We need a small wheeled robot that dances, for our own workshop class. It rolls about, spins on the spot, shakes an ultrasonic head and claps a little gripper in front. Pupils program it on an Arduino, and they should be able to see everything working. We'll build ten a year ourselves, and it's for a smooth indoor floor. It has to live in a storage pocket 160 mm long, 130 wide and 170 high, and weigh under 650 g.

I'd like about 0.2 m/s. The head should turn at least 80 degrees to each side. The gripper should hold a prop that a pupil hands to it, up to 50 g and 40 mm across, and it has to take a jam with 0.35 N m at its drive. It mustn't fall over when it starts or stops with the prop, or when it backs into a wall. One press must stop all motion, whatever the program is doing. It runs at 4.8 V for 2 hours on a charge, from the 2000 mAh AA NiMH cells we already have (up to 14.5 x 50.5 mm), and pupils must get them out for charging without a tool. Please use the Arduino Nanos and HC-SR04 sensors from our stock. The sensor's board is 45 x 20 mm, with holes 40.6 x 15.6 apart.

Money matters, but not above everything: aim for the middle, because it has to last several years of classes. We're a small model-making workshop with one technician, so no part may need a mould or die of its own, and anything that wears should be replaceable at the bench.

The designer's answer:

**What has to move**

Rolling and spinning on the spot call for two driven wheels on one axle. Four fixed wheels would have to scrub sideways in every spin, so the third support is a ball caster. The head and gripper need one axis each, which makes four drives.

I allow 570 g for the robot and 50 g for the prop. At 2 m/s² that asks 0.62 x 2 x 0.035 = 0.043 N m at 70 mm wheels, or 0.02 N m each. A standard continuous-rotation servo gives 0.12 N m rated and 60 rpm, so the robot rolls at 0.07 x 3.14 = 0.22 m/s. A plain gearmotor would do as well, but needs a separate driver, while a servo takes its pulses straight from the Nano. Neither has an encoder, so dances drift, and each wheel servo must be trimmed to a standstill.

**Two decks, and what goes between them**

The wheel servos lie back to back under the lower deck, 12 mm apart so that their leads can rise between them. That puts the wheels' outer faces 113 mm apart. On top of the deck, the servos would take the gripper's space. Each is held by two pieces of 20 x 20 x 2 aluminium angle, sawn and drilled.

The cells go at the rear, between the decks. Four side by side would need over 60 mm of deck length, and only about 35 is free behind the gripper. Stacked two by two, the holder is 30 long and 32 high, and fits the 40 mm between decks. Its weight also loads the caster, 74 mm behind the axle.

Both decks are laser-cut 3 mm plywood. Together they hold about 57 cm³: some 40 g in wood, but 153 g in aluminium, which would bring the robot to about 680 g, over the limit. They stay open at the sides so that the class can see in. All four posts stand behind the axle, clear of the gripper's arms, so the upper deck overhangs them by 61.5 mm at the front.

**A gripper that stays parallel**

Two simple pivoted jaws would be cheaper. Reaching 74 mm from their pivots, each would turn 16 degrees between shut and 40 mm, and touch the prop with the edge of its pad. I use a parallelogram on each side instead: an arm 31 mm long, a bent finger, and two links 7 mm apart in height, which also keep the finger from drooping. Module 1.5 gear sectors join the two arms, so one servo moves both. The rubber pads open to 2 x (31 sin 60° - 3) = 47.7 mm and meet at 5.6 degrees. The program's shut limit is 4.5 degrees, so the pads are squeezed.

A standard servo is 44.5 mm high to its horn's face, too tall to stand between the decks. It hangs head down through the upper deck, with the gripper below it. At stall each jaw presses with at least 0.35 / (2 x 0.031) = 5.6 N. At the rated 0.12 N m it is 1.9 N, and two pads with a friction of 0.5 then hold 1.9 N against the prop's 0.5.

If one jaw jams, the whole 0.35 N m passes through the teeth: 0.35 / 0.015 = 23 N, or about 16 MPa at the root of a 3 mm thick tooth. 6061-T6 yields at about 240. A jammed finger, pressing 43 mm ahead of its rear bolt, levers up to about 50 N onto its pivots. With the push of the teeth none carries over 80 N, and 80 / (5 x 3) = 5.3 MPa on a bush is little for brass, which yields above 100. The arms are milled for their teeth, while the base, links and finger plates are lasered and then reamed. Turned brass bushes are pressed into the base and finger plates and greased, and a worn one can be pulled out and replaced. Both gears turn on bushes in one plate, which sets their mesh. That plate hangs on three posts in 3.8 mm holes and can shift 0.4 mm to find the servo's shaft before it is tightened. A heel on each arm meets a post at 62 degrees, with the knuckles still 1.6 mm from the wheels.

**The head**

The sensor weighs little, so it sits directly on a micro servo, whose own bearings carry it. The servo turns 90 degrees each way. It stands upright on the upper deck, which lifts the bracket 7.5 mm clear of the gripper servo's upturned case. One lug rests on a maple block and the other on a printed arch that lets the lead out. The sensor's angled pins would point its plug down at the horn, so they are unsoldered and a straight keyed socket takes their place. That is bench work on every sensor.

**Staying on its wheels**

I estimate the centre of mass 30 mm behind the axle and 64 mm up. With the prop in the shut jaws it moves to about 23.4 mm behind, and the robot nods forward at 9.81 x 23.4 / 64 = 3.6 m/s². The program must therefore ramp the wheels at 2 m/s² or less. A press of the stop button isn't ramped, but even a dead stop from top speed has only 0.5 x 0.62 x 0.22² = 0.015 J. To go over the wheels, the centre of mass must rise 8.3 mm, which takes 6.1 N x 0.0083 m = 0.051 J, so the robot can nod but not fall.

When it backs into a wall, the caster's cup should touch first, no higher than 20 mm. It reaches only 0.5 mm further back than the battery latch, though, which sits 69 to 83 mm up, and play or the stretched tyres can use that up. Even if the tyres grip with the full loaded weight, 6.1 N x 0.02 m = 0.12 N m lifts the tail, against 0.14 holding it down. Wheels wedged while reversing are another matter: the servos can then pitch it onto its nose. A printed skid under the lower deck's nose prevents both falls, because the tyres lose their grip as it takes their load. It hangs 3 mm above the floor, or 3.8 with the tyres stretched, and touches after a nod of about 9 degrees. To go over it, the tyres would have to leave the floor, and then they push no more, while the weight still lies 40 mm behind the skid's foot and pulls the tail down with 6.1 N x 0.04 m = 0.24 N m. The skid must be tried before release, and it may scrape on a door sill.

**Power and stopping**

The sensor wants 5 V and the pack's nominal 4.8 V sags as it empties, so a step-up converter feeds the logic. A relay feeds the servos. Its coil is in series with the main switch, a latching stop button and a transistor that the Nano works, so button or switch cuts all four drives by itself. The converter, the transistor and the boards' fuses, diodes and low-voltage cut-off aren't drawn yet, and their places must be worked out. The button's plunger is only 3 x 2.4 mm, which is small for a hurried finger. Before release it must get, and be tried with, a cap as wide as a fingertip, whose room beside the relay and below the turning head has to be worked out. So has its grip, since the plunger stands only 2.5 mm out of the switch and needs part of that to move. The model still has the bare plunger, without this cap.

The power board sits on the left and the controller board at the right rear, with a 10 mm lane between them. Wheel, battery and lamp leads come up there through a slot. A clip on the lower deck holds the wheel leads back from the gear teeth. The sensor's wires have a loose loop for the head's swing. The Nano is soldered to the controller board last, by its own pins, with its USB socket to the rear, where a lead can reach it.

The cell holder slides in from the rear under a printed strap until a latch drops behind it. To charge, a pupil pushes the latch aside, pulls a ribbon and takes off the snap clip.

**Building and repairing**

The wheels, strap, arch, skid and head bracket are PETG prints, since ten sets a year can't carry a mould. The tyres are lasered from 6 mm rubber and stretched on. The caster's bridge is bent from 2 mm aluminium.

The lower deck gets its servos, skid and strap. The upper deck is built up complete with posts, gripper, boards and head, then lowered onto the lower deck and screwed from below, together with the caster bridge. Leads, wheels and battery follow. A wheel comes off with one screw through its hub, and a board comes off from above. The gripper is slower: its post screws lie under both boards.

**Check against the brief**

- Size: met for the pocket of 160 x 130 x 170 mm. It is 113 mm wide, about 152 high with the tyres stretched, and 140 long with the jaws shut, the longest case.
- Mass: about 570 g by estimate; to be weighed.
- Speed: 0.22 m/s from the servo's rating; to be tested under load.
- Head: 90 degrees each way by the servo's rating, but its 20-tooth spline can set the head 9 off centre. That leaves 81 against the 80 asked, so each servo's travel must be measured, and one that falls short exchanged.
- Prop: met for width at 47.7 mm, but a 40 mm prop reaches back over the lower deck's nose, so there it may hang no more than 15 mm below the jaws' middle, to clear the heads of the skid's screws. The 50 g grip holds by calculation and is to be tested. The jaws work 65 mm above the floor, so the robot can't pick up small things itself.
- Jam at 0.35 N m: met for the teeth and pivots. How long the servo and its plastic horn stand a stall is to be tested.
- Staying upright: met by calculation for ramped starts and stops, for a press of the stop button and, thanks to the skid, for backing into a wall. Without it the margin would be thin with a prop, and gone if the latch touched first. With wheels wedged in reverse, the robot comes down on the skid too. Both are to be tested.
- Stop with one press: met by the circuit, but not yet for a hurried finger.
- Two hours at 4.8 V: 2.0 Ah / 0.8 A = 2.5 h, but the 0.8 A is an estimate; to be tested.
- Cells out without a tool: met. Latch, ribbon and clip are worked by hand, and the cells snap out of the holder's open sides.
- Stock Nano, sensor and cells: met for the sensor, with its pins changed, and for the cells, in bays 14.7 mm across and 54 long, springs included. Met for the Nano too: it is 18 mm wide, and has 18.8 between the sensor's socket and the main switch.
- No moulds or dies: met.
- Works in view: met, through the open front and sides.
- Wearing parts replaceable at the bench: met for tyres, bushes, arms, links and servos. Several years of classes are to be tested.
- Cost: not costed. The pieces and the technician's hours must be priced before release, to see whether it lands in the middle.

design.py (build123d, millimetres) builds the pieces and their assembly, and ends with product, the parts list, where each made piece names the folder of its shop programs. Its other words: bodies: what moves as one, the first standing still; joins: how the copies of a body hold; joints: a tree, each at 0 in the pose drawn; stops: copies that meet at the end of a range; loops: pins that close a linkage; couples: gears, screws, belts and cables; rolls: how it runs on the floor; cables: drawn only; order: each copy with the way it comes from, and how far; show: about six seconds of the product at work; slack: loose by nature, but captive; along: threaded on before the wire is fixed; yearly: how many are made in a year; spec: the ratings, loads, sizes and flows of such a product; drives: what moves each axis; tools: tool points with their payload. Part 1 of 3:

FILE: design.py
"""Arduino wheeled dancing robot: two servo-driven wheels, a panning ultrasonic head and a clapping parallel claw between two plywood decks."""

import math

from build123d import *


# Screw holes
M3_CLEAR, M3_CLOSE, M2_CLEAR, M2_CLOSE = 3.4, 3.2, 2.4, 2.2  # clear where cut or printed, close where drilled
TAPPING_PILOT, TAPPING_DEPTH = 1.8, 9  # for 2.2 tapping screws; the depth of blind holes
WASHER_T, WASHER_M2_T = 0.5, 0.3

# Standard hobby servo: holes 48 x 10, 25-tooth spline. Heights are from the bottom of the case.
SERVO_L, SERVO_W, SERVO_H = 40.5, 20, 36.6
SERVO_MID = 10  # from the shaft to the middle of the case
SERVO_LUG_Z, SERVO_LUG_T, SERVO_LUG_L, SERVO_LUG_W = 28, 2.5, 54.5, 18.5
SERVO_HOLES, SERVO_HOLE_D = (48, 10), 4.2
SERVO_BOSS_Z, SERVO_SPLINE_Z = 38.5, 42.5
SERVO_SPLINE, SPLINE_THREAD = (25, 5.9), 7
SERVO_SEAMS = (4, 24)
SERVO_CASE_SCREWS, SERVO_CASE_SCREW_Z, CASE_SCREW_L = (35.5, 15), 1.8, 25
GROMMET_L, GROMMET_W, GROMMET_Z = 2, 4, 2.5
HORN_D, HORN_T, HORN_PCD, HORN_PILOT = 22, 2, 14, 8  # on this circle the wheels' screw heads pass 0.9 under the lower deck
HORN_FACE = SERVO_SPLINE_Z + HORN_T

# Micro servo (MG90S size): holes 28 apart, 20-tooth spline
MICRO_L, MICRO_W, MICRO_H = 22.2, 11.8, 22.5
MICRO_MID = (MICRO_L - MICRO_W) / 2
MICRO_LUG_Z, MICRO_LUG_T, MICRO_LUG_L, MICRO_HOLES = 18.5, 2, 32.4, 28
MICRO_BOSS_Z, MICRO_SPLINE_Z = 27.5, 31
MICRO_SPLINE = (20, 4.8)
MICRO_LEAD_Z, MICRO_LEAD_W, MICRO_LEAD_T = 4.5, 4.2, 1.5  # its flat lead leaves the middle of the shaft's end
MICRO_HORN_D, MICRO_HORN_T, MICRO_HORN_PCD, MICRO_HORN_PILOT = 17, 1.5, 12, 6

# Wheels
WHEEL_D, WHEEL_W, TRACK = 70, 8, 105
AXLE_Z = WHEEL_D / 2
TYRE_SEAT, TYRE_W = 64, 6
TYRE_STRETCH = 1.6  # the tyre is drawn as cut; stretched onto its seat it stands 0.6 higher
RIM_BORE, RIM_LIP, WEB_T = 59, 0.6, 2
RIB_D, RIB_W, RIB_H = 46, 1.6, 3
HUB_D, HORN_RECESS = 26, 2
WHEEL_SERVO_X = (TRACK - WHEEL_W) / 2 + HORN_RECESS - HORN_FACE

# Decks: the right half of each outline, from the nose back
DECK_T, DECK_R = 3, 2
LOWER_Z = AXLE_Z + SERVO_W / 2
POST_H, POST_AF, POST_THREAD = 40, 5.5, 7
LOWER_TOP = LOWER_Z + DECK_T
UPPER_Z = LOWER_TOP + POST_H
UPPER_TOP = UPPER_Z + DECK_T
TAIL_Y = 81
LOWER_OUTLINE = [(8, -32), (47, -23), (47, TAIL_Y - 3), (44, TAIL_Y)]
UPPER_OUTLINE = [(21, -21.5), (54, -5), (54, 30), (49, 36), (49, TAIL_Y - 4), (45, TAIL_Y)]
POST_X, POST_YS = 41, (40, 74)
LEAD_HOLE_Y, LEAD_HOLE_D = 10, 13
SLOT_X, SLOT_Y, SLOT_L, SLOT_W = -8, 47, 20, 8  # the leads' way through the upper deck
WINDOW_PLAY = 0.5
CLIP_L, CLIP_H, CLIP_T = 8, 5, 1  # adhesive cable clips keep the lamp's wires out of the claw
CLIP_X, CLIP_Y = 10, 16.5  # one on their way across, one on their way back
LEAD_CLIP_Y = 37  # a third, on the lower deck, holds the wheel servos' leads back from the claw's teeth

# Wheel servo brackets: aluminium angle 20 x 20 x 2
ANGLE, ANGLE_T, BRACKET_L = 20, 2, 7
BRACKET_X = WHEEL_SERVO_X + SERVO_LUG_Z
BRACKET_SCREW = 12  # from the heel of the angle
BRACKET_LUG_HOLES = [(SERVO_W + way * SERVO_HOLES[1]) / 2 for way in (-1, 1)]
BRACKET_YS = [SERVO_MID + way * SERVO_HOLES[0] / 2 for way in (-1, 1)]

# Ball caster on a bent bridge
BALL_D, CASTER_H, CASTER_FLANGE_T, CASTER_HOLES = 16, 20, 2, 30
BRIDGE_T, BRIDGE_W, BRIDGE_INSIDE, BRIDGE_L = 2, 13, 62, 94
BRIDGE_RISE = LOWER_Z - CASTER_H - BRIDGE_T

# Front skid: it catches the nose when the robot backs into a wall or its wheels are wedged
SKID_Y, SKID_L, SKID_W, SKID_HOLES, SKID_GAP = -26, 8, 14, 8, 3  # the gap is to the floor

# Four AA cells, two by two. The holder slides under a printed strap, up to two stops, and a latch falls in behind it.
# For charging, the latch is pushed aside, the ribbon pulled and the clip taken off: no tool is needed.
CELL_D, CELL_L, CELL_PITCH = 14.3, 50.3, 15.4
HOLDER_L, HOLDER_W, HOLDER_H, HOLDER_END, HOLDER_R = 58, 30, 32, 2, 3
CELL_BAY, CELL_LIP = 14.7, 3  # takes the largest AA cell of IEC 60086
CONTACT_T, EYELET_D, EYELET_HEAD_D, EYELET_HEAD_T, EYELET_RECESS = 0.5, 2, 3.6, 0.3, 0.9
STUD_PITCH, STUD_D, STUD_CUP_D, STUD_H = 12.7, 5.7, 8.4, 3  # the snap terminals of IEC 60086 6F22
SNAP_L, SNAP_W, SNAP_T, SNAP_GAP = 26, 13, 3, 1  # the clip that goes on them
FUSE_L, FUSE_W, FUSE_T, FUSE_TAB_W, FUSE_TAB_T = 8, 5.5, 0.8, 4, 0.15
BATTERY_Y = 63
RIBBON_W, RIBBON_T, RIBBON_TAIL = 20, 0.2, 24
STRAP_T, STRAP_W, STRAP_LEG_W, STRAP_STOP_W, HOLDER_PLAY = 2, 25, 13, 8, 0.4
STRAP_HOLES, STRAP_HOLE_Y, STRAP_BOSS_D = 67, -10, 6  # from the holder's middle
LATCH_T, LATCH_H, LATCH_GAP, LATCH_TIP = 1.6, 14, 1, 21
HOOK, HOOK_H, HOOK_LEAD_IN = 1.6, 8.6, 30  # it rides on the holder's end above the eyelets
STRAP_INSIDE, STRAP_RISE = HOLDER_L + 2 * HOLDER_PLAY, HOLDER_H + 2 * RIBBON_T + HOLDER_PLAY

# Claw: a parallelogram on each side, the two arms geared together. Teeth and pivots are greased.
# Both gears and the links turn on bushes in reamed holes of the base, which so sets the mesh; the base finds its place on the servo's spline.
PLATE_T = 3
MODULE, TEETH, PRESSURE_ANGLE, BACKLASH = 1.5, 20, 20, 0.15
GEAR_X, GEAR_Y = MODULE * TEETH / 2, 22.5
ARM_L, ARM_W = 31, 8
ARM_ANGLE, ARM_SHUT, ARM_OPEN, ARM_STOP = 37, 4.5, 60, 62  # from straight ahead: as drawn, the program's two limits, and the stop
HEEL_L, HEEL_W = 18.5, 5  # a heel on each arm stops on a claw post, with the knuckles 1.6 short of the wheels
DRIVE_TEETH, IDLER_TEETH = range(-3, 4), [k + 0.5 for k in range(-3, 3)]  # in pitches from the mesh
KNUCKLE = (10, 18.5)  # from a finger's middle bolt to its rear bolt
FINGERTIP = (-2.5, -24)  # and to its tip bolt
JAW_X, JAW_FROM, JAW_TO = -6.5, -20, -29
JAW_PAD_L, JAW_PAD_T = 7, 1.5  # the pads meet at 5.6 degrees, so the shut limit takes up the play and squeezes them
FINGER_W = 9
LINK_X, LINK_Y = GEAR_X - KNUCKLE[0], GEAR_Y - KNUCKLE[1]
PIVOT_D, PIVOT_PLAY, END_FLOAT = 5, 0.05, 0.5  # the float takes up the tolerance of the servo's height
BUSH_BORE, BUSH_FLANGE_D, BUSH_FLANGE_T = 3.1, 7, 0.5
BUSH_CHAMFER, SPIGOT_L, PRESS_FIT = 0.3, 1.4, 0.02  # each bush is pressed into its plate by a spigot
BUSH_L = BUSH_FLANGE_T + PLATE_T + END_FLOAT
DRIVE_BORE = HORN_PILOT + 0.1  # takes the horn's pilot from above and the drive bush from below
DRIVE_SEAT_D, DRIVE_FLANGE_D, DRIVE_FLANGE_T, DRIVE_JOURNAL_L = 9, 11, 1, 2
DRIVE_PRESS_FIT = 0.04  # H7/u7: no bolt passes this bush, so the fit alone holds it
CLAW_POST, CLAW_POST_H = (25, 16.5), 20  # from the middle between the gears
IDLER_POST_H, IDLER_POST_AF = CLAW_POST_H - BUSH_L, 6  # the third post stands on the idler's bush and keeps the arm on it
CLAW_POST_HOLE = 3.8  # in the upper deck: the claw can shift 0.4, the servo in its window 0.25
CLAW_OUTLINE = [(9, -23), (13, -13), (24, -2), (30, 12), (30, 21.5), (19, 21.5), (12, 10)]
HORN_SCREW_WAY = 6.2  # through the drive bush
CLAW_SERVO_Z = UPPER_Z + SERVO_LUG_Z
ARM_Z = CLAW_SERVO_Z - HORN_FACE - PLATE_T
CLAW_TOP = UPPER_Z - CLAW_POST_H
CLAW_BOTTOM = CLAW_TOP - 2 * PLATE_T

# Neck and head
NECK_Y, HEAD_PAN, NECK_SWING = 1, 54, 90
BLOCK_W, BLOCK_D, BLOCK_HOLE = 10, 6, 2.8
PILLAR_W, PILLAR_D, PILLAR_HOLES, PILLAR_ARCH_W, PILLAR_ARCH_H = 14, 4.8, 9.2, 4.6, 7.5  # it straddles the servo's lead
NECK_SCREWS = [(0, NECK_Y - MICRO_MID + way * MICRO_HOLES / 2) for way in (-1, 1)]
HEAD_Z = UPPER_TOP + MICRO_SPLINE_Z + MICRO_HORN_T
SENSOR_L, SENSOR_H, SENSOR_T, SENSOR_HOLES = 45, 20, 1.6, (40.6, 15.6)  # HC-SR04
CAN_D, CAN_L, CAN_PITCH = 16, 12, 26
SENSOR_OUT, SENSOR_UP, SENSOR_PINS_Z = 11, 17.5, -8
FOOT_D, FOOT_T, EAR_W, EAR_T = 18, 5, 5.5, 5

# Lamp
LAMP_AT, LAMP_D = (27, -2), 5
BEZEL_D, BEZEL_RIM_D, BEZEL_RIM_T, BEZEL_L = 7, 9, 1, 4
BEZEL_PLAY, LAMP_PLAY = 0.3, 0.1  # room for the glue

# Boards; their parts are placed from each board's front left corner
BOARD_T, BOARD_R = 1.6, 1.5
STANDOFF_H, STANDOFF_STUD, STANDOFF_THREAD = 6, 6, 4  # they stay on the deck, so a board comes off from above
BOARD_Z = UPPER_TOP + STANDOFF_H
BOARD_TOP = BOARD_Z + BOARD_T
PITCH, PIN, PIN_L, PIN_HOLE, HEADER_H, PLUG_H = 2.54, 0.64, 6, 1.0, 2.5, 14  # 0.1 inch headers
PIN_GRIP = 0.04  # by which a header's holes and a plug's contacts are closer than the pins
SOCKET_W, SOCKET_BASE, SOCKET_H, SOCKET_WALL, SOCKET_PIN_L = 5.8, 3.3, 11.7, 0.9, 7.5  # Molex KK 254: keyed, with a friction lock
KEYED_PLUG_H, KEYED_PLUG_RAMP, KEYED_PLUG_CATCH = 12.8, 6, 0.4
LEAD_D, LEAD_HOLE, TAIL_L = 1.1, 1.2, 3
POWER_AT = (-49, 0.5)
POWER_OUTLINE = [(0, 0), (36, 0), (36, 70), (0, 70)]
POWER_HOLES = [(4, 4), (32, 4), (4, 66), (32, 66)]
RELAY_PINS = [(3 + k * PITCH, 16.6) for k in (0, 1, 4, 7)]  # TE PCN
TERMINAL_PINS = [(28.5, 11), (28.5, 16)]
TERMINAL_ENTRY = (3.9, 3.5)  # out from the pins, up from the board
SERVO_PINS = [(3.5 + k * PITCH, 28 + row * PITCH) for k in range(4) for row in range(3)]  # signal, plus, ground
STOP_AT, STOP_W, STOP_H, STOP_PLUNGER_H = (17, 6.5), 5.8, 4.5, 7
STOP_PINS = [(STOP_AT[0] + 2 * k, STOP_AT[1] + way * 2.25) for way in (1, -1) for k in (-1, 0, 1)]
SPARE_HOLES = [(9.4 + k * PITCH, 1.8 + row * PITCH) for row in range(3) for k in range(8) if row == 0 or k in (0, 1, 5, 6)]  # the prototyping field along the front
POWER_WIRES = [(16.2 + k * PITCH, 30) for k in range(6)]
RELAY_WIRES = [(3 + k * PITCH, 22.5) for k in (0, 2, 3)]
CONTROL_AT = (-3, 35)
CONTROL_OUTLINE = [(0, 0), (54, 0), (54, 27), (39, 27), (39, 45), (0, 45)]
CONTROL_HOLES = [(4, 4), (36, 4), (4, 41), (44, 22.5)]
NANO_AT = (26.4, 4.5)  # pin 1
NANO_L, NANO_W, NANO_ROWS = 45, 18, 15.24
NANO_PINS = [(NANO_AT[0] - row * NANO_ROWS, NANO_AT[1] + k * PITCH) for row in (0, 1) for k in range(15)]
LINK_PINS = [(2, NANO_AT[1] + k * PITCH) for k in range(2, 12) if k != 5]  # the gap keys the plug
SENSOR_PINS = [(6.6, NANO_AT[1] + (k + 5.5) * PITCH) for k in range(4)]
LAMP_PINS = [(6.6, NANO_AT[1] + (k + 10.5) * PITCH) for k in range(2)]
SWITCH_PINS = [(33 + k * PITCH, 20.5) for k in (-1, 0, 1)]
CAPACITOR_PINS = [(47.25, 5.5), (50.75, 5.5)]
CAPACITOR_D, CAPACITOR_H = 8, 16

UP, DOWN, RIGHT, LEFT, BACK, FRONT = (0, 0, 1), (0, 0, -1), (1, 0, 0), (-1, 0, 0), (0, 1, 0), (0, -1, 0)
ON_FLOOR = (Align.CENTER, Align.CENTER, Align.MIN)
SIDES = (1, -1)  # right, left


def polar(radius, degrees):
    return radius * math.cos(math.radians(degrees)), radius * math.sin(math.radians(degrees))


def both_halves(half):
    return half + [(-x, y) for x, y in reversed(half)]


def mirrored(x, y):
    return [(side * x, y) for side in SIDES]


def grid(size, centre=(0, 0)):
    return [(centre[0] + i * size[0] / 2, centre[1] + j * size[1] / 2) for i in (-1, 1) for j in (-1, 1)]


def circle_of(diameter, count, start=0):
    return [polar(diameter / 2, start + k * 360 / count) for k in range(count)]


def on_board(corner, places):
    return [(corner[0] + u, corner[1] + v) for u, v in places]


def middle(places):
    return tuple((min(values) + max(values)) / 2 for values in zip(*places))


def about_middle(places):
    u0, v0 = middle(places)
    return [(u - u0, v - v0) for u, v in places]


def turned(*profile):
    """A solid of revolution about z, through (radius, z) corners."""
    with BuildPart() as body:
        with BuildSketch(Plane.XZ):
            Polygon(*profile, align=None)
        revolve(axis=Axis.Z)
    return body.part


def plate(outline, radius, thickness, holes):
    """A flat piece with rounded corners; holes: (diameter, places)."""
    with BuildPart() as flat:
        with BuildSketch() as face:
            Polygon(*outline, align=None)
            fillet(face.vertices(), radius)
            for diameter, places in holes:
                with Locations(*places):
                    Circle(diameter / 2, mode=Mode.SUBTRACT)
        extrude(amount=thickness, dir=UP)
    return flat.part


# ---------------------------------------------------------------- made pieces

POSTS = [place for y in POST_YS for place in mirrored(POST_X, y)]
BRACKET_SCREWS = [place for y in BRACKET_YS for place in mirrored(BRACKET_X - BRACKET_SCREW, y)]
STRAP_SCREWS = mirrored(STRAP_HOLES / 2, BATTERY_Y + STRAP_HOLE_Y)
SKID_SCREWS = mirrored(SKID_HOLES / 2, SKID_Y)
PILLAR_SCREWS = mirrored(PILLAR_HOLES / 2, NECK_SCREWS[1][1])
CLAW_POSTS = mirrored(CLAW_POST[0], GEAR_Y + CLAW_POST[1])
IDLER_PIVOT = [(-GEAR_X, GEAR_Y)]
CLAW_SERVO_SCREWS = grid(SERVO_HOLES, (GEAR_X + SERVO_MID, GEAR_Y))
BOARD_SCREWS = on_board(POWER_AT, POWER_HOLES) + on_board(CONTROL_AT, CONTROL_HOLES)
BASE_BORES = {PIVOT_D: [*mirrored(LINK_X, LINK_Y - GEAR_Y), (-GEAR_X, 0)], DRIVE_SEAT_D: [(GEAR_X, 0)]}  # reamed H7
FINGER_BORES = [KNUCKLE, (0, 0)]  # reamed H7


def make_lower_deck():
    return plate(both_halves(LOWER_OUTLINE), DECK_R, DECK_T, [(M3_CLEAR, POSTS + BRACKET_SCREWS), (M2_CLEAR, STRAP_SCREWS + SKID_SCREWS), (LEAD_HOLE_D, [(0, LEAD_HOLE_Y)])])


def make_upper_deck():
    holes = [(M3_CLEAR, POSTS + CLAW_SERVO_SCREWS + BOARD_SCREWS), (CLAW_POST_HOLE, CLAW_POSTS + IDLER_PIVOT), (M2_CLEAR, NECK_SCREWS[:1] + PILLAR_SCREWS), (BEZEL_D + BEZEL_PLAY, [LAMP_AT])]
    with BuildPart() as deck:
        add(plate(both_halves(UPPER_OUTLINE), DECK_R, DECK_T, holes))
        with BuildSketch():
            with Locations((GEAR_X + SERVO_MID, GEAR_Y)):  # window for a standard servo, with a notch for its grommet
                Rectangle(SERVO_L + WINDOW_PLAY, SERVO_W + WINDOW_PLAY)
                with Locations((-SERVO_L / 2, 0)):
                    RectangleRounded(2 * GROMMET_L + WINDOW_PLAY, GROMMET_W + WINDOW_PLAY, 0.5)
            with Locations((SLOT_X, SLOT_Y)):
                SlotOverall(SLOT_L, SLOT_W, rotation=90)
        extrude(amount=DECK_T, mode=Mode.SUBTRACT)
    return deck.part


def make_servo_bracket():
    """The leg along x lies under the deck; the leg along y takes the servo's lug."""
    with BuildPart() as bracket:
        with BuildSketch():
            Polygon((0, 0), (ANGLE, 0), (ANGLE, ANGLE_T), (ANGLE_T, ANGLE_T), (ANGLE_T, ANGLE), (0, ANGLE), align=None)
        extrude(amount=BRACKET_L / 2, both=True)
        with Locations(Plane.XZ * Pos(BRACKET_SCREW, 0)):
            Hole(M3_CLOSE / 2, ANGLE_T)
        with Locations(*[Plane.YZ * Pos(y, 0) for y in BRACKET_LUG_HOLES]):
            Hole(M3_CLOSE / 2, ANGLE_T)
    return bracket.part


def make_wheel():
    """The outer face is at z = 0; the horn sits in the hub from the other side."""
    seat, land, floor = TYRE_SEAT / 2, (WHEEL_W - TYRE_W) / 2, WHEEL_W - HORN_RECESS
    pilot, recess = HORN_PILOT / 2 + 0.15, HORN_D / 2 + 0.25
    with BuildPart() as wheel:
        add(turned((pilot, 0), (seat + RIM_LIP, 0), (seat + RIM_LIP, land - RIM_LIP), (seat, land), (seat, WHEEL_W - land), (seat + RIM_LIP, WHEEL_W - land + RIM_LIP), (seat + RIM_LIP, WHEEL_W),
                   (RIM_BORE / 2, WHEEL_W), (RIM_BORE / 2, WEB_T + 1), (RIM_BORE / 2 - 1, WEB_T), (HUB_D / 2 + 1, WEB_T), (HUB_D / 2, WEB_T + 1), (HUB_D / 2, WHEEL_W),
                   (recess + 0.4, WHEEL_W), (recess, WHEEL_W - 0.4), (recess, floor), (pilot + 0.3, floor), (pilot, floor - 0.3)))
        with BuildSketch(Plane.XY.offset(WEB_T)):
            Circle((RIB_D + RIB_W) / 2)
            Circle((RIB_D - RIB_W) / 2, mode=Mode.SUBTRACT)
        extrude(amount=RIB_H)
        with Locations(*circle_of(HORN_PCD, 4)):
            Hole(TAPPING_PILOT / 2)
    return wheel.part


def make_tyre():
    with BuildPart() as tyre:
        with BuildSketch():
            Circle(WHEEL_D / 2)
            Circle((TYRE_SEAT - TYRE_STRETCH) / 2, mode=Mode.SUBTRACT)
        extrude(amount=TYRE_W)
    return tyre.part


def hat(length, inside, rise, width, thickness, foot_holes, crown_holes):
    """A strip bent to a top hat, with inner radii of one thickness; its feet stand on z = 0."""
    leg, low, high = (inside + thickness) / 2, thickness / 2, rise + thickness / 2
    with BuildPart() as strip:
        with BuildSketch(Plane.XZ):
            with BuildLine():
                FilletPolyline((-length / 2, low), (-leg, low), (-leg, high), (leg, high), (leg, low), (length / 2, low), radius=1.5 * thickness)
                offset(amount=thickness / 2, kind=Kind.ARC)
            make_face()
            Rectangle(length, 4 * rise, mode=Mode.INTERSECT)
        extrude(amount=width / 2, both=True)
        fillet([edge for edge in strip.edges().filter_by(Axis.Z) if abs(edge.center().X) > length / 2 - 0.01], DECK_R)
        with Locations(*mirrored(foot_holes / 2, 0), *mirrored(crown_holes / 2, 0)):
            Hole(M3_CLEAR / 2)
    return strip.part


def make_caster_bridge():
    return hat(BRIDGE_L, BRIDGE_INSIDE, BRIDGE_RISE, BRIDGE_W, BRIDGE_T, 2 * POST_X, CASTER_HOLES)


def make_front_skid():
    """The origin is under the deck; the foot is round, so that it slides."""
    r = SKID_L / 2
    foot = SKID_GAP + r - LOWER_Z
    with BuildPart() as skid:
        with BuildSketch(Plane.YZ):
            Polygon((-r, foot), (r, foot), (r, 0), (-r, 0), align=None)
            with Locations((0, foot)):
                Circle(r)
        extrude(amount=SKID_W / 2, both=True)
        with Locations(*mirrored(SKID_HOLES / 2, 0)):
            Hole(TAPPING_PILOT / 2, TAPPING_DEPTH)
    return skid.part


def make_battery_strap():
    """The origin is on the deck, under the holder's middle. The left leg ends well ahead of the clip; the latch springs from the right boss.
    The right leg is as long as the roof, and keeps the holder from swinging out round the latch's hook."""
    inside, front, top = STRAP_INSIDE / 2, -HOLDER_W / 2, STRAP_RISE + STRAP_T
    outside, catch, hook = inside + STRAP_T, HOLDER_W / 2 + HOLDER_PLAY, HOLDER_L / 2 - HOOK
    arm, back = outside + LATCH_GAP, outside + LATCH_GAP + LATCH_T
    ramp = hook + (LATCH_TIP - catch - 0.5) * math.tan(math.radians(HOOK_LEAD_IN))
    leg_end, roof_end, bosses = front + STRAP_LEG_W, front + STRAP_W, mirrored(STRAP_HOLES / 2, STRAP_HOLE_Y)
    with BuildPart() as strap:
        with BuildSketch():  # legs with a lead-in, stops and bosses
            Polygon((inside, front), (outside - STRAP_STOP_W, front), (outside - STRAP_STOP_W, front - STRAP_T), (outside, front - STRAP_T), (outside, leg_end), (inside + 1, leg_end), (inside, leg_end - 2), align=None)
            mirror(about=Plane.YZ)
            Polygon((inside, front), (outside, front), (outside, roof_end), (inside + 1, roof_end), (inside, roof_end - 2), align=None)  # the right leg's full length
            with Locations(*bosses):
                Circle(STRAP_BOSS_D / 2)
            with Locations(*mirrored((outside + STRAP_HOLES / 2) / 2, STRAP_HOLE_Y)):
                Rectangle(STRAP_HOLES / 2 - outside, STRAP_BOSS_D)
        extrude(amount=top, dir=UP)
        with BuildSketch(Plane.YZ):  # roof with a lead-in
            Polygon((front, STRAP_RISE), (roof_end - 2, STRAP_RISE), (roof_end, STRAP_RISE + 1), (roof_end, top), (front, top), align=None)
        extrude(amount=outside, both=True)
        with BuildSketch(Plane.XY.offset(top)) as latch:  # the latch's arm and thumb piece
            Polygon((arm, STRAP_HOLE_Y), (back, STRAP_HOLE_Y), (back, LATCH_TIP), (ramp, LATCH_TIP), (ramp, catch), (arm, catch), align=None)
            fillet(latch.vertices().group_by(Axis.Y)[-1].sort_by(Axis.X)[-1], 1)
        extrude(amount=LATCH_H, dir=DOWN)
        with BuildSketch(Plane.XY.offset(top)):
            Polygon((ramp, catch), (ramp, LATCH_TIP), (hook, catch + 0.5), (hook, catch), align=None)
        extrude(amount=HOOK_H, dir=DOWN)
        with Locations(*bosses):
            Hole(TAPPING_PILOT / 2, TAPPING_DEPTH)
    return strap.part


def make_claw_base():
    """The origin lies between the two gears."""
    return plate(both_halves(CLAW_OUTLINE), 3, PLATE_T, [(M3_CLEAR, mirrored(*CLAW_POST)), *BASE_BORES.items()])


def gear_arm(teeth):
    """An arm along +x on a toothed sector, with its heel. The flanks are arcs through the involute, the roots fully round."""
    pitch, step = MODULE * TEETH / 2, 360 / TEETH
    base, tip, root = pitch * math.cos(math.radians(PRESSURE_ANGLE)), pitch + MODULE, pitch - 1.25 * MODULE
    involute = lambda r: math.degrees(math.tan(math.acos(base / r)) - math.acos(base / r))
    half = lambda r: step / 4 - math.degrees(BACKLASH / 4 / pitch) + involute(pitch) - involute(r)
    middles = [-90 - ARM_ANGLE + k * step for k in teeth]
    post = Vector(CLAW_POST[0] - GEAR_X, CLAW_POST[1])
    heel = math.degrees(math.atan2(post.Y, post.X) - math.asin((POST_AF / math.sqrt(3) + HEEL_W / 2) / post.length)) + 90 - ARM_STOP
    with BuildSketch() as face:
        with BuildLine():
            ThreePointArc(polar(root, middles[-1] + step / 2), polar(root, 60), polar(root, middles[0] - step / 2))
            for at in middles:
                for way in (-1, 1):
                    gap = polar(root, at + way * step / 2)
                    TangentArc(gap, polar(base, at + way * half(base)), tangent=polar(1, at + way * step / 2 - way * 90))
                    ThreePointArc(*[polar(r, at + way * half(r)) for r in (base, pitch, tip)])
                ThreePointArc(*[polar(tip, at + way * half(tip)) for way in (-1, 0, 1)])
        make_face()
        SlotCenterPoint((ARM_L / 2, 0), (ARM_L, 0), ARM_W)
        SlotCenterPoint(polar(HEEL_L / 2, heel), polar(HEEL_L, heel), HEEL_W)
        fillet([v for v in face.vertices() if abs(math.hypot(v.X, v.Y) - root) < 0.01 and v.X > 0 and v.Y > -ARM_W], 3)
        with Locations((ARM_L, 0)):
            Circle(PIVOT_D / 2, mode=Mode.SUBTRACT)
    return face.sketch


def make_drive_arm():
    with BuildPart() as arm:
        extrude(gear_arm(DRIVE_TEETH), amount=PLATE_T, dir=UP)
        Hole(DRIVE_BORE / 2)
        with Locations(*circle_of(HORN_PCD, 4)):
            Hole(1)  # tapped M2
    return arm.part


def make_idler_arm():
    with BuildPart() as arm:
        extrude(gear_arm(IDLER_TEETH), amount=PLATE_T, dir=UP)
        Hole(PIVOT_D / 2)
    return arm.part


def make_link():
    with BuildPart() as link:
        with BuildSketch():
            SlotCenterPoint((ARM_L / 2, 0), (ARM_L, 0), ARM_W)
        extrude(amount=PLATE_T)
        with Locations((0, 0), (ARM_L, 0)):
            Hole(PIVOT_D / 2)
    return link.part


def make_finger_plate():
    """Two make a finger; turned over, they make the other. The origin is the middle bolt."""
    half = FINGER_W / 2
    slant = math.degrees(math.atan2(KNUCKLE[1], KNUCKLE[0]))
    knee = half * math.tan(math.radians(90 - slant) / 2)
    inner, end, outer = (Vector(KNUCKLE) + polar(half, slant + turn) for turn in (90, 0, -90))
    with BuildPart() as finger:
        with BuildSketch() as face:
            with BuildLine():
                Polyline(inner, (-half, knee), (-half, JAW_FROM + 5), (JAW_X, JAW_FROM), (JAW_X, JAW_TO), (FINGERTIP[0] + 1, JAW_TO), (FINGERTIP[0] + 5, JAW_TO + 3), (half, -knee), outer)
                ThreePointArc(outer, end, inner)
            make_face()
            fillet([v for v in face.vertices() if JAW_TO + 5 < v.Y < KNUCKLE[1] / 2], 6)
            fillet([v for v in face.vertices() if v.Y < JAW_TO + 5], 1)
            with Locations(*FINGER_BORES):
                Circle(PIVOT_D / 2, mode=Mode.SUBTRACT)
            with Locations(FINGERTIP):
                Circle(M3_CLEAR / 2, mode=Mode.SUBTRACT)
        extrude(amount=PLATE_T, dir=UP)
    return finger.part


def bush(collar):
    """Spigot, collar and journal, with lead-ins for plate, link and screw. The collar sits on the plate at z = 0."""
    bore, spigot, journal, edge = BUSH_BORE / 2, (PIVOT_D + PRESS_FIT) / 2, (PIVOT_D - PIVOT_PLAY) / 2, BUSH_CHAMFER
    end = collar + PLATE_T + END_FLOAT
    return turned((bore, edge - SPIGOT_L), (bore + edge, -SPIGOT_L), (spigot - edge, -SPIGOT_L), (spigot, edge - SPIGOT_L), (spigot, 0), (BUSH_FLANGE_D / 2, 0), (BUSH_FLANGE_D / 2, collar),
                  (journal, collar), (journal, end - edge), (journal - edge, end), (bore, end))


def make_pivot_bush():
    return bush(BUSH_FLANGE_T)


def make_link_spacer():
    """Its collar brings the lower link down under the finger."""
    return bush(BUSH_FLANGE_T + PLATE_T)


def make_drive_bush():
    """Pressed into the base from below, up to its flange at z = 0; the drive arm turns on its end."""
    bore, seat, journal, edge = HORN_SCREW_WAY / 2, (DRIVE_SEAT_D + DRIVE_PRESS_FIT) / 2, (DRIVE_BORE - PIVOT_PLAY) / 2, BUSH_CHAMFER
    end = PLATE_T + DRIVE_JOURNAL_L
    return turned((bore, edge - DRIVE_FLANGE_T), (bore + edge, -DRIVE_FLANGE_T), (DRIVE_FLANGE_D / 2, -DRIVE_FLANGE_T), (DRIVE_FLANGE_D / 2, 0), (seat, 0), (seat, PLATE_T - edge), (seat - edge, PLATE_T),
                  (journal, PLATE_T), (journal, end - edge), (journal - edge, end), (bore, end))


def make_neck_pillar():
    """An arch over the servo's lead: one screw holds the lug from above, two hold the legs from under the deck."""
    with BuildPart() as pillar:
        with BuildSketch():
            RectangleRounded(PILLAR_W, PILLAR_D, 1)
        extrude(amount=MICRO_LUG_Z)
        with BuildSketch(Plane.XZ):
            SlotOverall(2 * PILLAR_ARCH_H, PILLAR_ARCH_W, rotation=90)
        extrude(amount=PILLAR_D, both=True, mode=Mode.SUBTRACT)
        with Locations((0, 0, MICRO_LUG_Z), *mirrored(PILLAR_HOLES / 2, 0)):
            Hole(TAPPING_PILOT / 2, TAPPING_DEPTH)
    return pillar.part


def make_neck_block():
    """The origin is the foot of the screw hole."""
    with BuildPart() as block:
        with Locations((0, BLOCK_HOLE - BLOCK_D / 2)):
            Box(BLOCK_W, BLOCK_D, MICRO_LUG_Z, align=ON_FLOOR)
        Hole(M2_CLOSE / 2)
    return block.part


def make_head_bracket():
    """A foot on the horn, a ledge under the sensor's board and two ears behind its lower corners. It looks along -y."""
    ledge, holes_z = SENSOR_UP - SENSOR_H / 2 - 0.1, SENSOR_UP - SENSOR_HOLES[1] / 2
    with BuildPart() as bracket:
        with BuildSketch():
            Circle(FOOT_D / 2)
            Polygon((-FOOT_D / 2, 0), (-FOOT_D, -SENSOR_OUT), (FOOT_D, -SENSOR_OUT), (FOOT_D / 2, 0), align=None)
            with Locations((0, -SENSOR_OUT + (EAR_T - SENSOR_T) / 2)):
                Rectangle(SENSOR_HOLES[0] + EAR_W, EAR_T + SENSOR_T)
        extrude(amount=FOOT_T)
        with BuildSketch(Plane.XZ.offset(SENSOR_OUT)):
            with Locations(*mirrored(SENSOR_HOLES[0] / 2, holes_z / 2)):
                Rectangle(EAR_W, holes_z)
        extrude(amount=-EAR_T)
        with Locations(*[(x, y, 0) for x, y in mirrored(SENSOR_HOLES[0] / 2, -SENSOR_OUT - SENSOR_T / 2)]):
            Box(EAR_W, SENSOR_T, ledge, align=ON_FLOOR)
        with BuildSketch(Plane.XZ.offset(SENSOR_OUT)):
            with Locations(*mirrored(SENSOR_HOLES[0] / 2, holes_z)):
                Circle(EAR_W / 2)
        extrude(amount=-EAR_T)
        with Locations(*[Plane.XZ * Pos(place) for place in mirrored(SENSOR_HOLES[0] / 2, holes_z)]):
            Hole(M2_CLEAR / 2)
        Hole(MICRO_HORN_PILOT / 2 + 0.15)
        with Locations(*circle_of(MICRO_HORN_PCD, 2)):
            Hole(TAPPING_PILOT / 2)
    return bracket.part


def make_power_board():
    holes = [(M3_CLOSE, POWER_HOLES), (LEAD_HOLE, RELAY_PINS + TERMINAL_PINS), (PIN_HOLE, SERVO_PINS + STOP_PINS + POWER_WIRES + RELAY_WIRES + SPARE_HOLES)]
    return plate(POWER_OUTLINE, BOARD_R, BOARD_T, holes)


def make_controller_board():
    holes = [(M3_CLOSE, CONTROL_HOLES), (PIN_HOLE, LINK_PINS + SENSOR_PINS + LAMP_PINS + SWITCH_PINS + CAPACITOR_PINS + NANO_PINS)]
    return plate(CONTROL_OUTLINE, BOARD_R, BOARD_T, holes)


# ---------------------------------------------------------------- bought pieces


def make_screw(d, length):
    """ISO 7045 pan head with a cross recess."""
    head, high = {2: (4, 1.6), 2.2: (4.2, 1.8), 3: (5.6, 2.4)}[d]
    tip, lead = (0.2, 0.8 * d) if d == 2.2 else (0.38 * d, 0.12 * d)
    with BuildPart() as screw:
        add(turned((0, -length), (tip, -length), (d / 2, lead - length), (d / 2, 0), (head / 2, 0), (head / 2, high), (0, high)))
        fillet(screw.edges().group_by(Axis.Z)[-1].filter_by(GeomType.CIRCLE), high / 2)
        with Locations((0, 0, high)):
            for turn in (0, 90):
                Box(0.5 * head, 0.12 * head, high, rotation=(0, 0, turn), mode=Mode.SUBTRACT)
    return screw.part


def hexagon(flats, height, edge=0.3):
    corner = flats / math.sqrt(3) + 0.01
    with BuildPart() as bar:
        with BuildSketch():
            RegularPolygon(flats / 2, 6, major_radius=False)
        extrude(amount=height)
        add(turned((0, 0), (flats / 2 - 0.05, 0), (corner, edge), (corner, height - edge), (flats / 2 - 0.05, height), (0, height)), mode=Mode.INTERSECT)
    return bar.part


def make_nut(d, lock=False):
    """ISO 4032, or ISO 10511 with its nylon collar."""
    flats, high = {2: (4, 1.6), 3: (5.5, 2.4)}[d]
    with BuildPart() as nut:
        add(hexagon(flats, high))
        if lock:
            collar, top = {2: (1.9, 2.2), 3: (2.6, 4)}[d]
            add(turned((0, high), (collar, high), (collar, top - d / 6), (0.85 * collar, top), (0, top)))
        Hole(d / 2)
    return nut.part


def make_washer(d):
    """ISO 7089."""
    bore, outside, thickness = {2: (1.1, 2.5, WASHER_M2_T), 3: (1.6, 3.5, WASHER_T)}[d]
    return turned((bore, 0), (outside, 0), (outside, thickness), (bore, thickness))


def make_sems_screw(length):
    """ISO 10644: a pan head screw with its washer captive. The origin is under the washer."""
    with BuildPart() as screw:
        with Locations((0, 0, WASHER_T)):
            add(make_screw(3, length))
        Cylinder(3.5, WASHER_T, align=ON_FLOOR)
    return screw.part


def make_flange_nut():
    with BuildPart() as nut:
        add(turned((0, 0), (4, 0), (4, 0.5), (2.6, 1), (0, 1)))
        with Locations((0, 0, 0.6)):
            add(make_nut(3, lock=True))
        Hole(1.5)
    return nut.part


def make_post(length, flats=POST_AF):
    with BuildPart() as post:
        add(hexagon(flats, length))
        with Locations((0, 0, 0), (0, 0, length)):
            Hole(1.5, POST_THREAD)
    return post.part


def make_standoff():
    with BuildPart() as standoff:
        add(hexagon(POST_AF, STANDOFF_H))
        add(turned((0, 0), (0, -STANDOFF_STUD), (1.15, -STANDOFF_STUD), (1.5, 0.35 - STANDOFF_STUD), (1.5, 0)))
        with Locations((0, 0, STANDOFF_H)):
            Hole(1.5, STANDOFF_THREAD)
    return standoff.part


def make_jaw_pad():
    with BuildPart() as pad:
        Box(JAW_PAD_L, 2 * PLATE_T, JAW_PAD_T, align=ON_FLOOR)
    return pad.part


def make_ribbon():
    """Its lower end is glued to the deck's tail. It runs round the holder's front, and hangs down behind it."""
    low, high, front, rear = RIBBON_T / 2, HOLDER_H + 1.5 * RIBBON_T, -(HOLDER_W + RIBBON_T) / 2, TAIL_Y - BATTERY_Y
    with BuildPart() as ribbon:
        with BuildSketch(Plane.YZ):
            with BuildLine():
                FilletPolyline((rear - 1, low), (front, low), (front, high), (rear, high), (rear + 3, high - RIBBON_TAIL), radius=HOLDER_R)
                offset(amount=RIBBON_T / 2, kind=Kind.ARC)
            make_face()
        extrude(amount=RIBBON_W / 2, both=True)
    return ribbon.part


def make_cable_clip():
    """It sticks on at z = 0; the wires run along y and slip in under its lip."""
    half, gap = CLIP_L / 2, CLIP_T + 0.8
    with BuildPart() as clip:
        with BuildSketch(Plane.XZ):
            Polygon((-half, 0), (half, 0), (half, CLIP_T), (CLIP_T - half, CLIP_T), (CLIP_T - half, CLIP_H - CLIP_T), (half - CLIP_T, CLIP_H - CLIP_T),
                    (half - CLIP_T, gap), (half, gap + 0.5), (half, CLIP_H), (-half, CLIP_H), align=None)
        extrude(amount=half, both=True)
    return clip.part


def spline(teeth, diameter, z):
    with BuildSketch(Plane.XY.offset(z)) as face:
        Polygon(*[polar(diameter / 2 - 0.22 * (k % 2), k * 180 / teeth) for k in range(2 * teeth)], align=None)
    return face.sketch


def make_servo_case():
    """The origin is on the shaft's axis, at the bottom; the case runs along +x."""
    with BuildPart() as case:
        with BuildSketch():
            with Locations((SERVO_MID, 0)):
                RectangleRounded(SERVO_L, SERVO_W, 1.5)
        extrude(amount=SERVO_H)
        chamfer(case.edges().group_by(Axis.Z)[0] + case.edges().group_by(Axis.Z)[-1], 0.8)
        with BuildSketch(*[Plane.XY.offset(z) for z in SERVO_SEAMS]):  # the joints of the three case parts
            with Locations((SERVO_MID, 0)):
                Rectangle(SERVO_L + 2, SERVO_W + 2)
                RectangleRounded(SERVO_L - 0.5, SERVO_W - 0.5, 1.25, mode=Mode.SUBTRACT)
        extrude(amount=0.3, mode=Mode.SUBTRACT)
        with BuildSketch(Plane.XY.offset(SERVO_LUG_Z)):
            with Locations((SERVO_MID, 0)):
                RectangleRounded(SERVO_LUG_L, SERVO_LUG_W, 2)
                with Locations(*grid(SERVO_HOLES)):
                    Circle(SERVO_HOLE_D / 2, mode=Mode.SUBTRACT)
                with Locations(*grid((SERVO_LUG_L - 2, SERVO_HOLES[1]))):
                    Rectangle(3, 1.4, mode=Mode.SUBTRACT)
        extrude(amount=SERVO_LUG_T)
        with BuildSketch(Plane.XZ):  # ribs on the lugs
            with Locations((SERVO_MID, SERVO_LUG_Z + SERVO_LUG_T)):
                Polygon((-SERVO_LUG_L / 2 + 1, 0), (SERVO_LUG_L / 2 - 1, 0), (SERVO_L / 2 - 1, 2), (-SERVO_L / 2 + 1, 2), align=None)
        extrude(amount=0.7, both=True)
        with BuildSketch(Plane.XY.offset(SERVO_H)):  # the hump over the gears
            Circle(8)
            with Locations((SERVO_MID + 2, 0)):
                RectangleRounded(24, 12, 3)
        extrude(amount=SERVO_BOSS_Z - SERVO_H)
        with Locations((SERVO_MID - SERVO_L / 2, 0, GROMMET_Z)):
            Box(2 * GROMMET_L, GROMMET_W, 2.4)
        with Locations((0, 0, SERVO_BOSS_Z)):
            Hole(3.03, 6)
        with Locations(*grid(SERVO_CASE_SCREWS, (SERVO_MID, 0))):
            Cylinder(2.7, SERVO_CASE_SCREW_Z, align=ON_FLOOR, mode=Mode.SUBTRACT)
            Cylinder(1, SERVO_LUG_Z, align=ON_FLOOR, mode=Mode.SUBTRACT)
    return case.part


def servo_output(journal, boss_z, spline_z, teeth, screw):
    with BuildPart() as output:
        with Locations((0, 0, boss_z - 6)):
            Cylinder(journal / 2, 6, align=ON_FLOOR)
        extrude(spline(*teeth, boss_z), amount=spline_z - boss_z)
        with Locations((0, 0, spline_z)):
            Hole(screw / 2, SPLINE_THREAD)
    return output.part


def make_servo_output():
    return servo_output(6, SERVO_BOSS_Z, SERVO_SPLINE_Z, SERVO_SPLINE, 3)


def make_micro_output():
    return servo_output(5, MICRO_BOSS_Z, MICRO_SPLINE_Z, MICRO_SPLINE, 2)


def round_horn(disc, thickness, pcd, pilot, hub, depth, teeth, screw):
    """The origin is on its face, which looks up; the socket below takes the servo's spline."""
    with BuildPart() as horn:
        add(turned((screw / 2, 0), (pilot / 2 - 0.9, 0), (pilot / 2 - 0.9, 1.2), (pilot / 2 - 0.3, 1.2), (pilot / 2, 0.9), (pilot / 2, 0), (disc / 2, 0), (disc / 2, -thickness),
                   (hub / 2, -thickness), (hub / 2, -thickness - depth), (screw / 2, -thickness - depth)))
        extrude(spline(*teeth, -thickness - depth), amount=depth, mode=Mode.SUBTRACT)
        with Locations(*circle_of(pcd, 4)):
            Hole(1.15)
    return horn.part


def make_horn():
    return round_horn(HORN_D, HORN_T, HORN_PCD, HORN_PILOT, 9, 3.5, SERVO_SPLINE, M3_CLOSE)


def make_micro_horn():
    return round_horn(MICRO_HORN_D, MICRO_HORN_T, MICRO_HORN_PCD, MICRO_HORN_PILOT, 7, 3, MICRO_SPLINE, M2_CLOSE)


def make_micro_case():
    with BuildPart() as case:
        with BuildSketch():
            with Locations((MICRO_MID, 0)):
                RectangleRounded(MICRO_L, MICRO_W, 0.8)
        extrude(amount=MICRO_H)
        with BuildSketch(Plane.XY.offset(4.5), Plane.XY.offset(MICRO_LUG_Z - 2)):  # the joints of the three case parts
            with Locations((MICRO_MID, 0)):
                Rectangle(MICRO_L + 2, MICRO_W + 2)
                RectangleRounded(MICRO_L - 0.4, MICRO_W - 0.4, 0.6, mode=Mode.SUBTRACT)
        extrude(amount=0.3, mode=Mode.SUBTRACT)
        with BuildSketch(Plane.XY.offset(MICRO_LUG_Z)):
            with Locations((MICRO_MID, 0)):
                RectangleRounded(MICRO_LUG_L, MICRO_W, 0.8)
                with Locations(*mirrored(MICRO_HOLES / 2, 0)):
                    Circle(M2_CLOSE / 2, mode=Mode.SUBTRACT)
        extrude(amount=MICRO_LUG_T)
        with BuildSketch(Plane.XY.offset(MICRO_H)):  # the tower over the gears
            Circle(MICRO_W / 2 - 0.2)
            with Locations((6.3, 0)):
                Circle(2.8)
        extrude(amount=MICRO_BOSS_Z - MICRO_H)
        with Locations((0, 0, MICRO_BOSS_Z)):
            Hole(2.53, 6)
        with Locations((-MICRO_W / 2, 0, MICRO_LEAD_Z)):  # the lead's way out
            Box(1, MICRO_LEAD_W, MICRO_LEAD_T, mode=Mode.SUBTRACT)
    return case.part


def make_caster_cup():
    """The origin is the ball's centre."""
    top = CASTER_H - BALL_D / 2
    with BuildPart() as cup:
        add(turned((0, -3.5), (9, -3.5), (10.5, -1), (10.5, top), (0, top)))
        with BuildSketch(Plane.XY.offset(top)):
            SlotCenterToCenter(CASTER_HOLES, 10)
        extrude(amount=-CASTER_FLANGE_T)
        Sphere(BALL_D / 2 + 0.04, mode=Mode.SUBTRACT)
        with Locations(*mirrored(CASTER_HOLES / 2, 0)):
            Hole(M3_CLOSE / 2)
    return cup.part


def make_caster_ball():
    with BuildPart() as ball:
        Sphere(BALL_D / 2)
    return ball.part


def make_cell_holder():
    """Two troughs open to the front and two to the rear; their lips snap over the cells."""
    inside, cells = HOLDER_L - 2 * HOLDER_END, grid((CELL_PITCH, CELL_PITCH))
    with BuildPart() as holder:
        Box(HOLDER_L, HOLDER_W, HOLDER_H)
        fillet(holder.edges().filter_by(Axis.X), HOLDER_R)
        with BuildSketch(Plane.YZ):
            with Locations(*cells):
                Circle(CELL_BAY / 2)
            with Locations(*mirrored(HOLDER_W / 2, 0)):
                Rectangle(HOLDER_W - CELL_PITCH - 2 * CELL_LIP, HOLDER_H + 2)
        extrude(amount=inside / 2, both=True, mode=Mode.SUBTRACT)
        with BuildSketch(*[Plane.YZ.offset(side * HOLDER_L / 2) for side in SIDES]):  # eyelets and their links lie below the ends
            RectangleRounded(CELL_PITCH + 7, CELL_PITCH + 7, 3.5)
        extrude(amount=EYELET_RECESS, both=True, mode=Mode.SUBTRACT)
        with Locations(*[Plane.YZ * Pos(cell) for cell in cells]):
            Hole(EYELET_D / 2)
    return holder.part


def eyelet(*inner):
    """A contact riveted through the holder's end, whose inside is at z = 0."""
    wall = HOLDER_END - EYELET_RECESS
    return turned((0, 0.2), (0, -wall - EYELET_HEAD_T), (EYELET_HEAD_D / 2, -wall - EYELET_HEAD_T), (EYELET_HEAD_D / 2, -wall), (EYELET_D / 2, -wall), (EYELET_D / 2, 0), *inner)


def make_cell_spring():
    """A conical spring, 8 long when free, as the cell squeezes it"""
    length = HOLDER_L - 2 * HOLDER_END - CELL_L - CONTACT_T
    return eyelet((4.5, 0), (2.8, length), (2.1, length), (3.7, 0.2))


def make_cell_contact():
    return eyelet((3, 0), (3, CONTACT_T), (1, CONTACT_T), (1, 0.2))


def make_plus_stud():
    """The holder's end is at z = 0; the stud's neck reaches down to its eyelet."""
    neck = EYELET_HEAD_T - EYELET_RECESS
    return turned((0, neck), (2.5, neck), (2.5, 0), (STUD_D / 2, 0), (STUD_D / 2, STUD_H - 0.5), (STUD_D / 2 - 0.5, STUD_H), (0, STUD_H))


def make_minus_stud():
    neck, bore = EYELET_HEAD_T - EYELET_RECESS, (STUD_D - PIN_GRIP) / 2
    return turned((0, neck), (2.5, neck), (2.5, 0), (STUD_CUP_D / 2, 0), (STUD_CUP_D / 2, STUD_H), (bore, STUD_H), (bore, SNAP_GAP), (0, SNAP_GAP))


def make_battery_clip():
    """As it sits on the holder's end at z = 0: a cup for the plus stud, a stud for the minus cup, and a hard cap. The leads leave at +x."""
    with BuildPart() as clip:
        with BuildSketch(Plane.XY.offset(SNAP_GAP + STUD_H)):
            RectangleRounded(SNAP_L, SNAP_W, 4)
        extrude(amount=SNAP_T)
        fillet(clip.edges().group_by(Axis.Z)[-1], 1)
        with BuildSketch(Plane.XY.offset(SNAP_GAP)):
            with Locations((STUD_PITCH / 2, 0)):
                Circle(STUD_D / 2)
            with Locations((-STUD_PITCH / 2, 0)):
                Circle(STUD_CUP_D / 2)
        extrude(amount=STUD_H)
        with Locations((-STUD_PITCH / 2, 0)):
            Hole((STUD_D - PIN_GRIP) / 2, STUD_H)
    return clip.part


def make_pack_fuse():
    """A resettable strap fuse in place of the link between two cells; its tabs lie on their eyelets at z = 0."""
    with BuildPart() as fuse:
        with BuildSketch():
            SlotCenterToCenter(CELL_PITCH, FUSE_TAB_W)
        extrude(amount=FUSE_TAB_T)
        with Locations((0, 0, FUSE_TAB_T)):
            Box(FUSE_L, FUSE_W, FUSE_T)
    return fuse.part


def make_cell():
    return turned((0, 0), (6.75, 0), (CELL_D / 2, 0.5), (CELL_D / 2, 48.6), (6.75, 49.1), (2.55, 49.1), (2.55, CELL_L), (0, CELL_L))


def make_sensor_board():
    """The origin is the middle of its back; z points the way it looks."""
    # The HC-SR04 is sold with an angled pin strip, whose plug would hang into the horn. It is unsoldered, and a straight keyed socket takes its four holes
    holes = [(M2_CLOSE, grid(SENSOR_HOLES)), (PIN_HOLE, [(v, SENSOR_PINS_Z) for _, v in about_middle(SENSOR_PINS)])]
    with BuildPart() as board:
        add(plate([(-SENSOR_L / 2, -SENSOR_H / 2), (SENSOR_L / 2, -SENSOR_H / 2), (SENSOR_L / 2, SENSOR_H / 2), (-SENSOR_L / 2, SENSOR_H / 2)], 0.5, SENSOR_T, holes))
        with Locations((-13, 2, -0.8), (0, 2, -0.8), (13, 2, -0.8)):  # amplifier, controller and driver
            Box(4, 9, 1.6)
    return board.part


def make_sensor_can():
    with BuildPart() as can:
        Cylinder(CAN_D / 2, CAN_L, align=ON_FLOOR)
        fillet(can.edges().sort_by(Axis.Z)[-1], 0.6)
        with Locations((0, 0, CAN_L)):
            Hole(CAN_D / 2 - 1.5, 1.2)
    return can.part


def make_sensor_mesh():
    with BuildPart() as mesh:
        Cylinder(CAN_D / 2 - 1.5, 0.5, align=ON_FLOOR)
    return mesh.part


def make_sensor_crystal():
    with BuildPart() as crystal:
        with BuildSketch():
            SlotOverall(10.5, 4)
        extrude(amount=3.5)
        fillet(crystal.edges().group_by(Axis.Z)[-1], 0.5)
    return crystal.part


def make_lamp():
    with BuildPart() as lamp:
        add(turned((0, 0), (2.9, 0), (2.9, 1), (LAMP_D / 2, 1), (LAMP_D / 2, 6.1), (0, 6.1)))
        with Locations((0, 0, 6.1)):
            Sphere(LAMP_D / 2)
        with Locations((-PITCH / 2, 0, -2), (PITCH / 2, 0, -2)):
            Box(0.5, 0.5, 4)
    return lamp.part


def make_bezel():
    bore = (LAMP_D + LAMP_PLAY) / 2
    return turned((bore, -BEZEL_L), (BEZEL_D / 2 - 0.3, -BEZEL_L), (BEZEL_D / 2, 0.3 - BEZEL_L), (BEZEL_D / 2, 0), (BEZEL_RIM_D / 2, 0), (BEZEL_RIM_D / 2 - 0.6, BEZEL_RIM_T), (bore, BEZEL_RIM_T))


def leads(pins, diameter=PIN_HOLE - 0.1):
    """The round leads under a part that stands on z = 0."""
    with BuildPart() as tails:
        with Locations(*[(u, v, -TAIL_L) for u, v in about_middle(pins)]):
            Cylinder(diameter / 2, TAIL_L, align=ON_FLOOR)
    return tails.part

def pin_strip(pins, z):
    places = about_middle(pins)
    with BuildSketch(Plane.XY.offset(z)) as face:
        RectangleRounded(*[2 * max(values) + PITCH - 0.04 for values in zip(*places)], 0.3)
    return face.sketch


def make_header(pins):
    with BuildPart() as header:
        extrude(pin_strip(pins, 0), amount=HEADER_H)
        with Locations(*about_middle(pins)):
            Box(PIN - PIN_GRIP, PIN - PIN_GRIP, HEADER_H, align=ON_FLOOR, mode=Mode.SUBTRACT)
    return header.part


def make_header_pin(height=HEADER_H + PIN_L):
    with BuildPart() as pin:
        with Locations((0, 0, -TAIL_L)):
            Box(PIN, PIN, TAIL_L + height, align=ON_FLOOR)
        chamfer(pin.edges().group_by(Axis.Z)[0] + pin.edges().group_by(Axis.Z)[-1], 0.15)
    return pin.part


def make_plug(pins):
    with BuildPart() as plug:
        extrude(pin_strip(pins, 0), amount=PLUG_H)
        with Locations(*about_middle(pins)):
            Box(PIN - PIN_GRIP, PIN - PIN_GRIP, PLUG_H, align=ON_FLOOR, mode=Mode.SUBTRACT)
            with Locations((0, 0, PIN_L)):  # the wire reaches down to its crimp
                Box(1.7, 1.7, PLUG_H, align=ON_FLOOR, mode=Mode.SUBTRACT)
    return plug.part


def make_keyed_socket(pins):
    """The pins stand along y. The wall at +x bars a plug that is turned round, and its bead locks the plug in."""
    length, wall = len(pins) * PITCH, SOCKET_W / 2 - SOCKET_WALL
    bead, catch = wall - KEYED_PLUG_CATCH, SOCKET_BASE + KEYED_PLUG_RAMP
    with BuildPart() as socket:
        Box(SOCKET_W, length, SOCKET_BASE, align=ON_FLOOR)
        with BuildSketch(Plane.XZ):
            Polygon((wall, 0), (SOCKET_W / 2, 0), (SOCKET_W / 2, SOCKET_H), (wall + 0.3, SOCKET_H), (bead, catch + 1), (bead, catch + KEYED_PLUG_CATCH), (wall, catch), align=None)
        extrude(amount=(length - PITCH) / 2, both=True)
        with Locations(*about_middle(pins)):
            Box(PIN - PIN_GRIP, PIN - PIN_GRIP, SOCKET_BASE, align=ON_FLOOR, mode=Mode.SUBTRACT)
    return socket.part


def make_keyed_plug(pins):
    """Its locking ramp and its two ribs are at +x."""
    length, ramp = len(pins) * PITCH, SOCKET_W / 2 - SOCKET_WALL
    face = ramp - KEYED_PLUG_CATCH
    with BuildPart() as plug:
        with BuildSketch(Plane.XZ):
            Polygon((-SOCKET_W / 2, 0), (face, 0), (ramp, 1), (ramp, KEYED_PLUG_RAMP), (face, KEYED_PLUG_RAMP + KEYED_PLUG_CATCH), (face, KEYED_PLUG_H), (-SOCKET_W / 2, KEYED_PLUG_H), align=None)
        extrude(amount=length / 2, both=True)
        with Locations(*[(ramp, way * (length / 2 - 0.4)) for way in (-1, 1)]):
            Box(2 * SOCKET_WALL, 0.8, KEYED_PLUG_RAMP, align=ON_FLOOR)
        with Locations(*about_middle(pins)):
            Box(PIN - PIN_GRIP, PIN - PIN_GRIP, KEYED_PLUG_H, align=ON_FLOOR, mode=Mode.SUBTRACT)
            with Locations((0, 0, SOCKET_PIN_L)):  # the wire reaches down to its crimp
                Box(1.7, 1.7, KEYED_PLUG_H, align=ON_FLOOR, mode=Mode.SUBTRACT)
    return plug.part


def make_stop_button():
    """A push switch that latches: out, the robot may run; in, it is stopped."""
    with BuildPart() as button:
        with BuildSketch():
            RectangleRounded(STOP_W, STOP_W, 0.4)
        extrude(amount=STOP_H)
        with BuildSketch(Plane.XY.offset(STOP_H)):
            RectangleRounded(3, 2.4, 0.3)
        extrude(amount=STOP_PLUNGER_H - STOP_H)
        add(leads(STOP_PINS))
    return button.part


def make_relay():
    with BuildPart() as relay:
        with Locations((0, -1.45)):
            Box(20, 5, 12.5, align=ON_FLOOR)
        fillet(relay.edges().group_by(Axis.Z)[-1], 0.5)
        add(leads(RELAY_PINS, LEAD_D))
    return relay.part


def make_terminal():
    """The wires go in from +x."""
    out, up = TERMINAL_ENTRY
    with BuildPart() as block:
        with BuildSketch(Plane.XZ):
            Polygon((-out, 0), (out, 0), (out, 6.5), (out - 1.4, 10), (1 - out, 10), (-out, 7.5), align=None)
        extrude(amount=5.2, both=True)
        for _, v in about_middle(TERMINAL_PINS):
            with Locations((0, v, 10)):
                Hole(1.9, 1.2)
                Box(0.6, 3.4, 4, mode=Mode.SUBTRACT)
            with Locations((out, v, up)):
                Box(8, 3, 3.6, mode=Mode.SUBTRACT)
        add(leads(TERMINAL_PINS, LEAD_D))
    return block.part


def make_switch():
    """A slide switch in a steel frame; its knob looks to the rear."""
    with BuildPart() as switch:
        Box(9.4, 7, 12, align=ON_FLOOR)
        fillet(switch.edges().filter_by(Axis.Y).group_by(Axis.Z)[-1], 0.6)
        with Locations((-2, -3.5, 6), (2, -3.5, 6)):
            Box(1.2, 1, 2.4, mode=Mode.SUBTRACT)
        with Locations((1.3, 5.5, 7)):
            Box(3, 4, 3)
        add(leads(SWITCH_PINS))
    return switch.part


def make_capacitor():
    r = CAPACITOR_D / 2
    with BuildPart() as can:
        add(turned((0, 0), (r, 0), (r, 1.5), (r - 0.4, 2.2), (r, 2.9), (r, CAPACITOR_H - 0.4), (r - 0.4, CAPACITOR_H), (0, CAPACITOR_H)))
        with Locations((0, 0, CAPACITOR_H)):  # the scored vent
            for turn in (0, 90):
                Box(5, 0.3, 0.4, rotation=(0, 0, turn), mode=Mode.SUBTRACT)
        add(leads(CAPACITOR_PINS))
    return can.part


def make_nano():
    """It stands on its own two pin strips; its USB socket looks to the rear."""
    with BuildPart() as nano:
        with Locations(*mirrored(NANO_ROWS / 2, 0)):
            Box(PITCH, 15 * PITCH, HEADER_H, align=ON_FLOOR)
        with Locations((0, 0, HEADER_H)):
            Box(NANO_W, NANO_L, BOARD_T, align=ON_FLOOR)
        with Locations((0, 0, HEADER_H + BOARD_T)):  # the controller
            Box(7, 7, 1, align=ON_FLOOR)
        with Locations((0, NANO_L / 2 - 3.5, HEADER_H + BOARD_T)):  # the USB socket
            Box(7.7, 9, 4, align=ON_FLOOR)
        add(leads(NANO_PINS))
    return nano.part
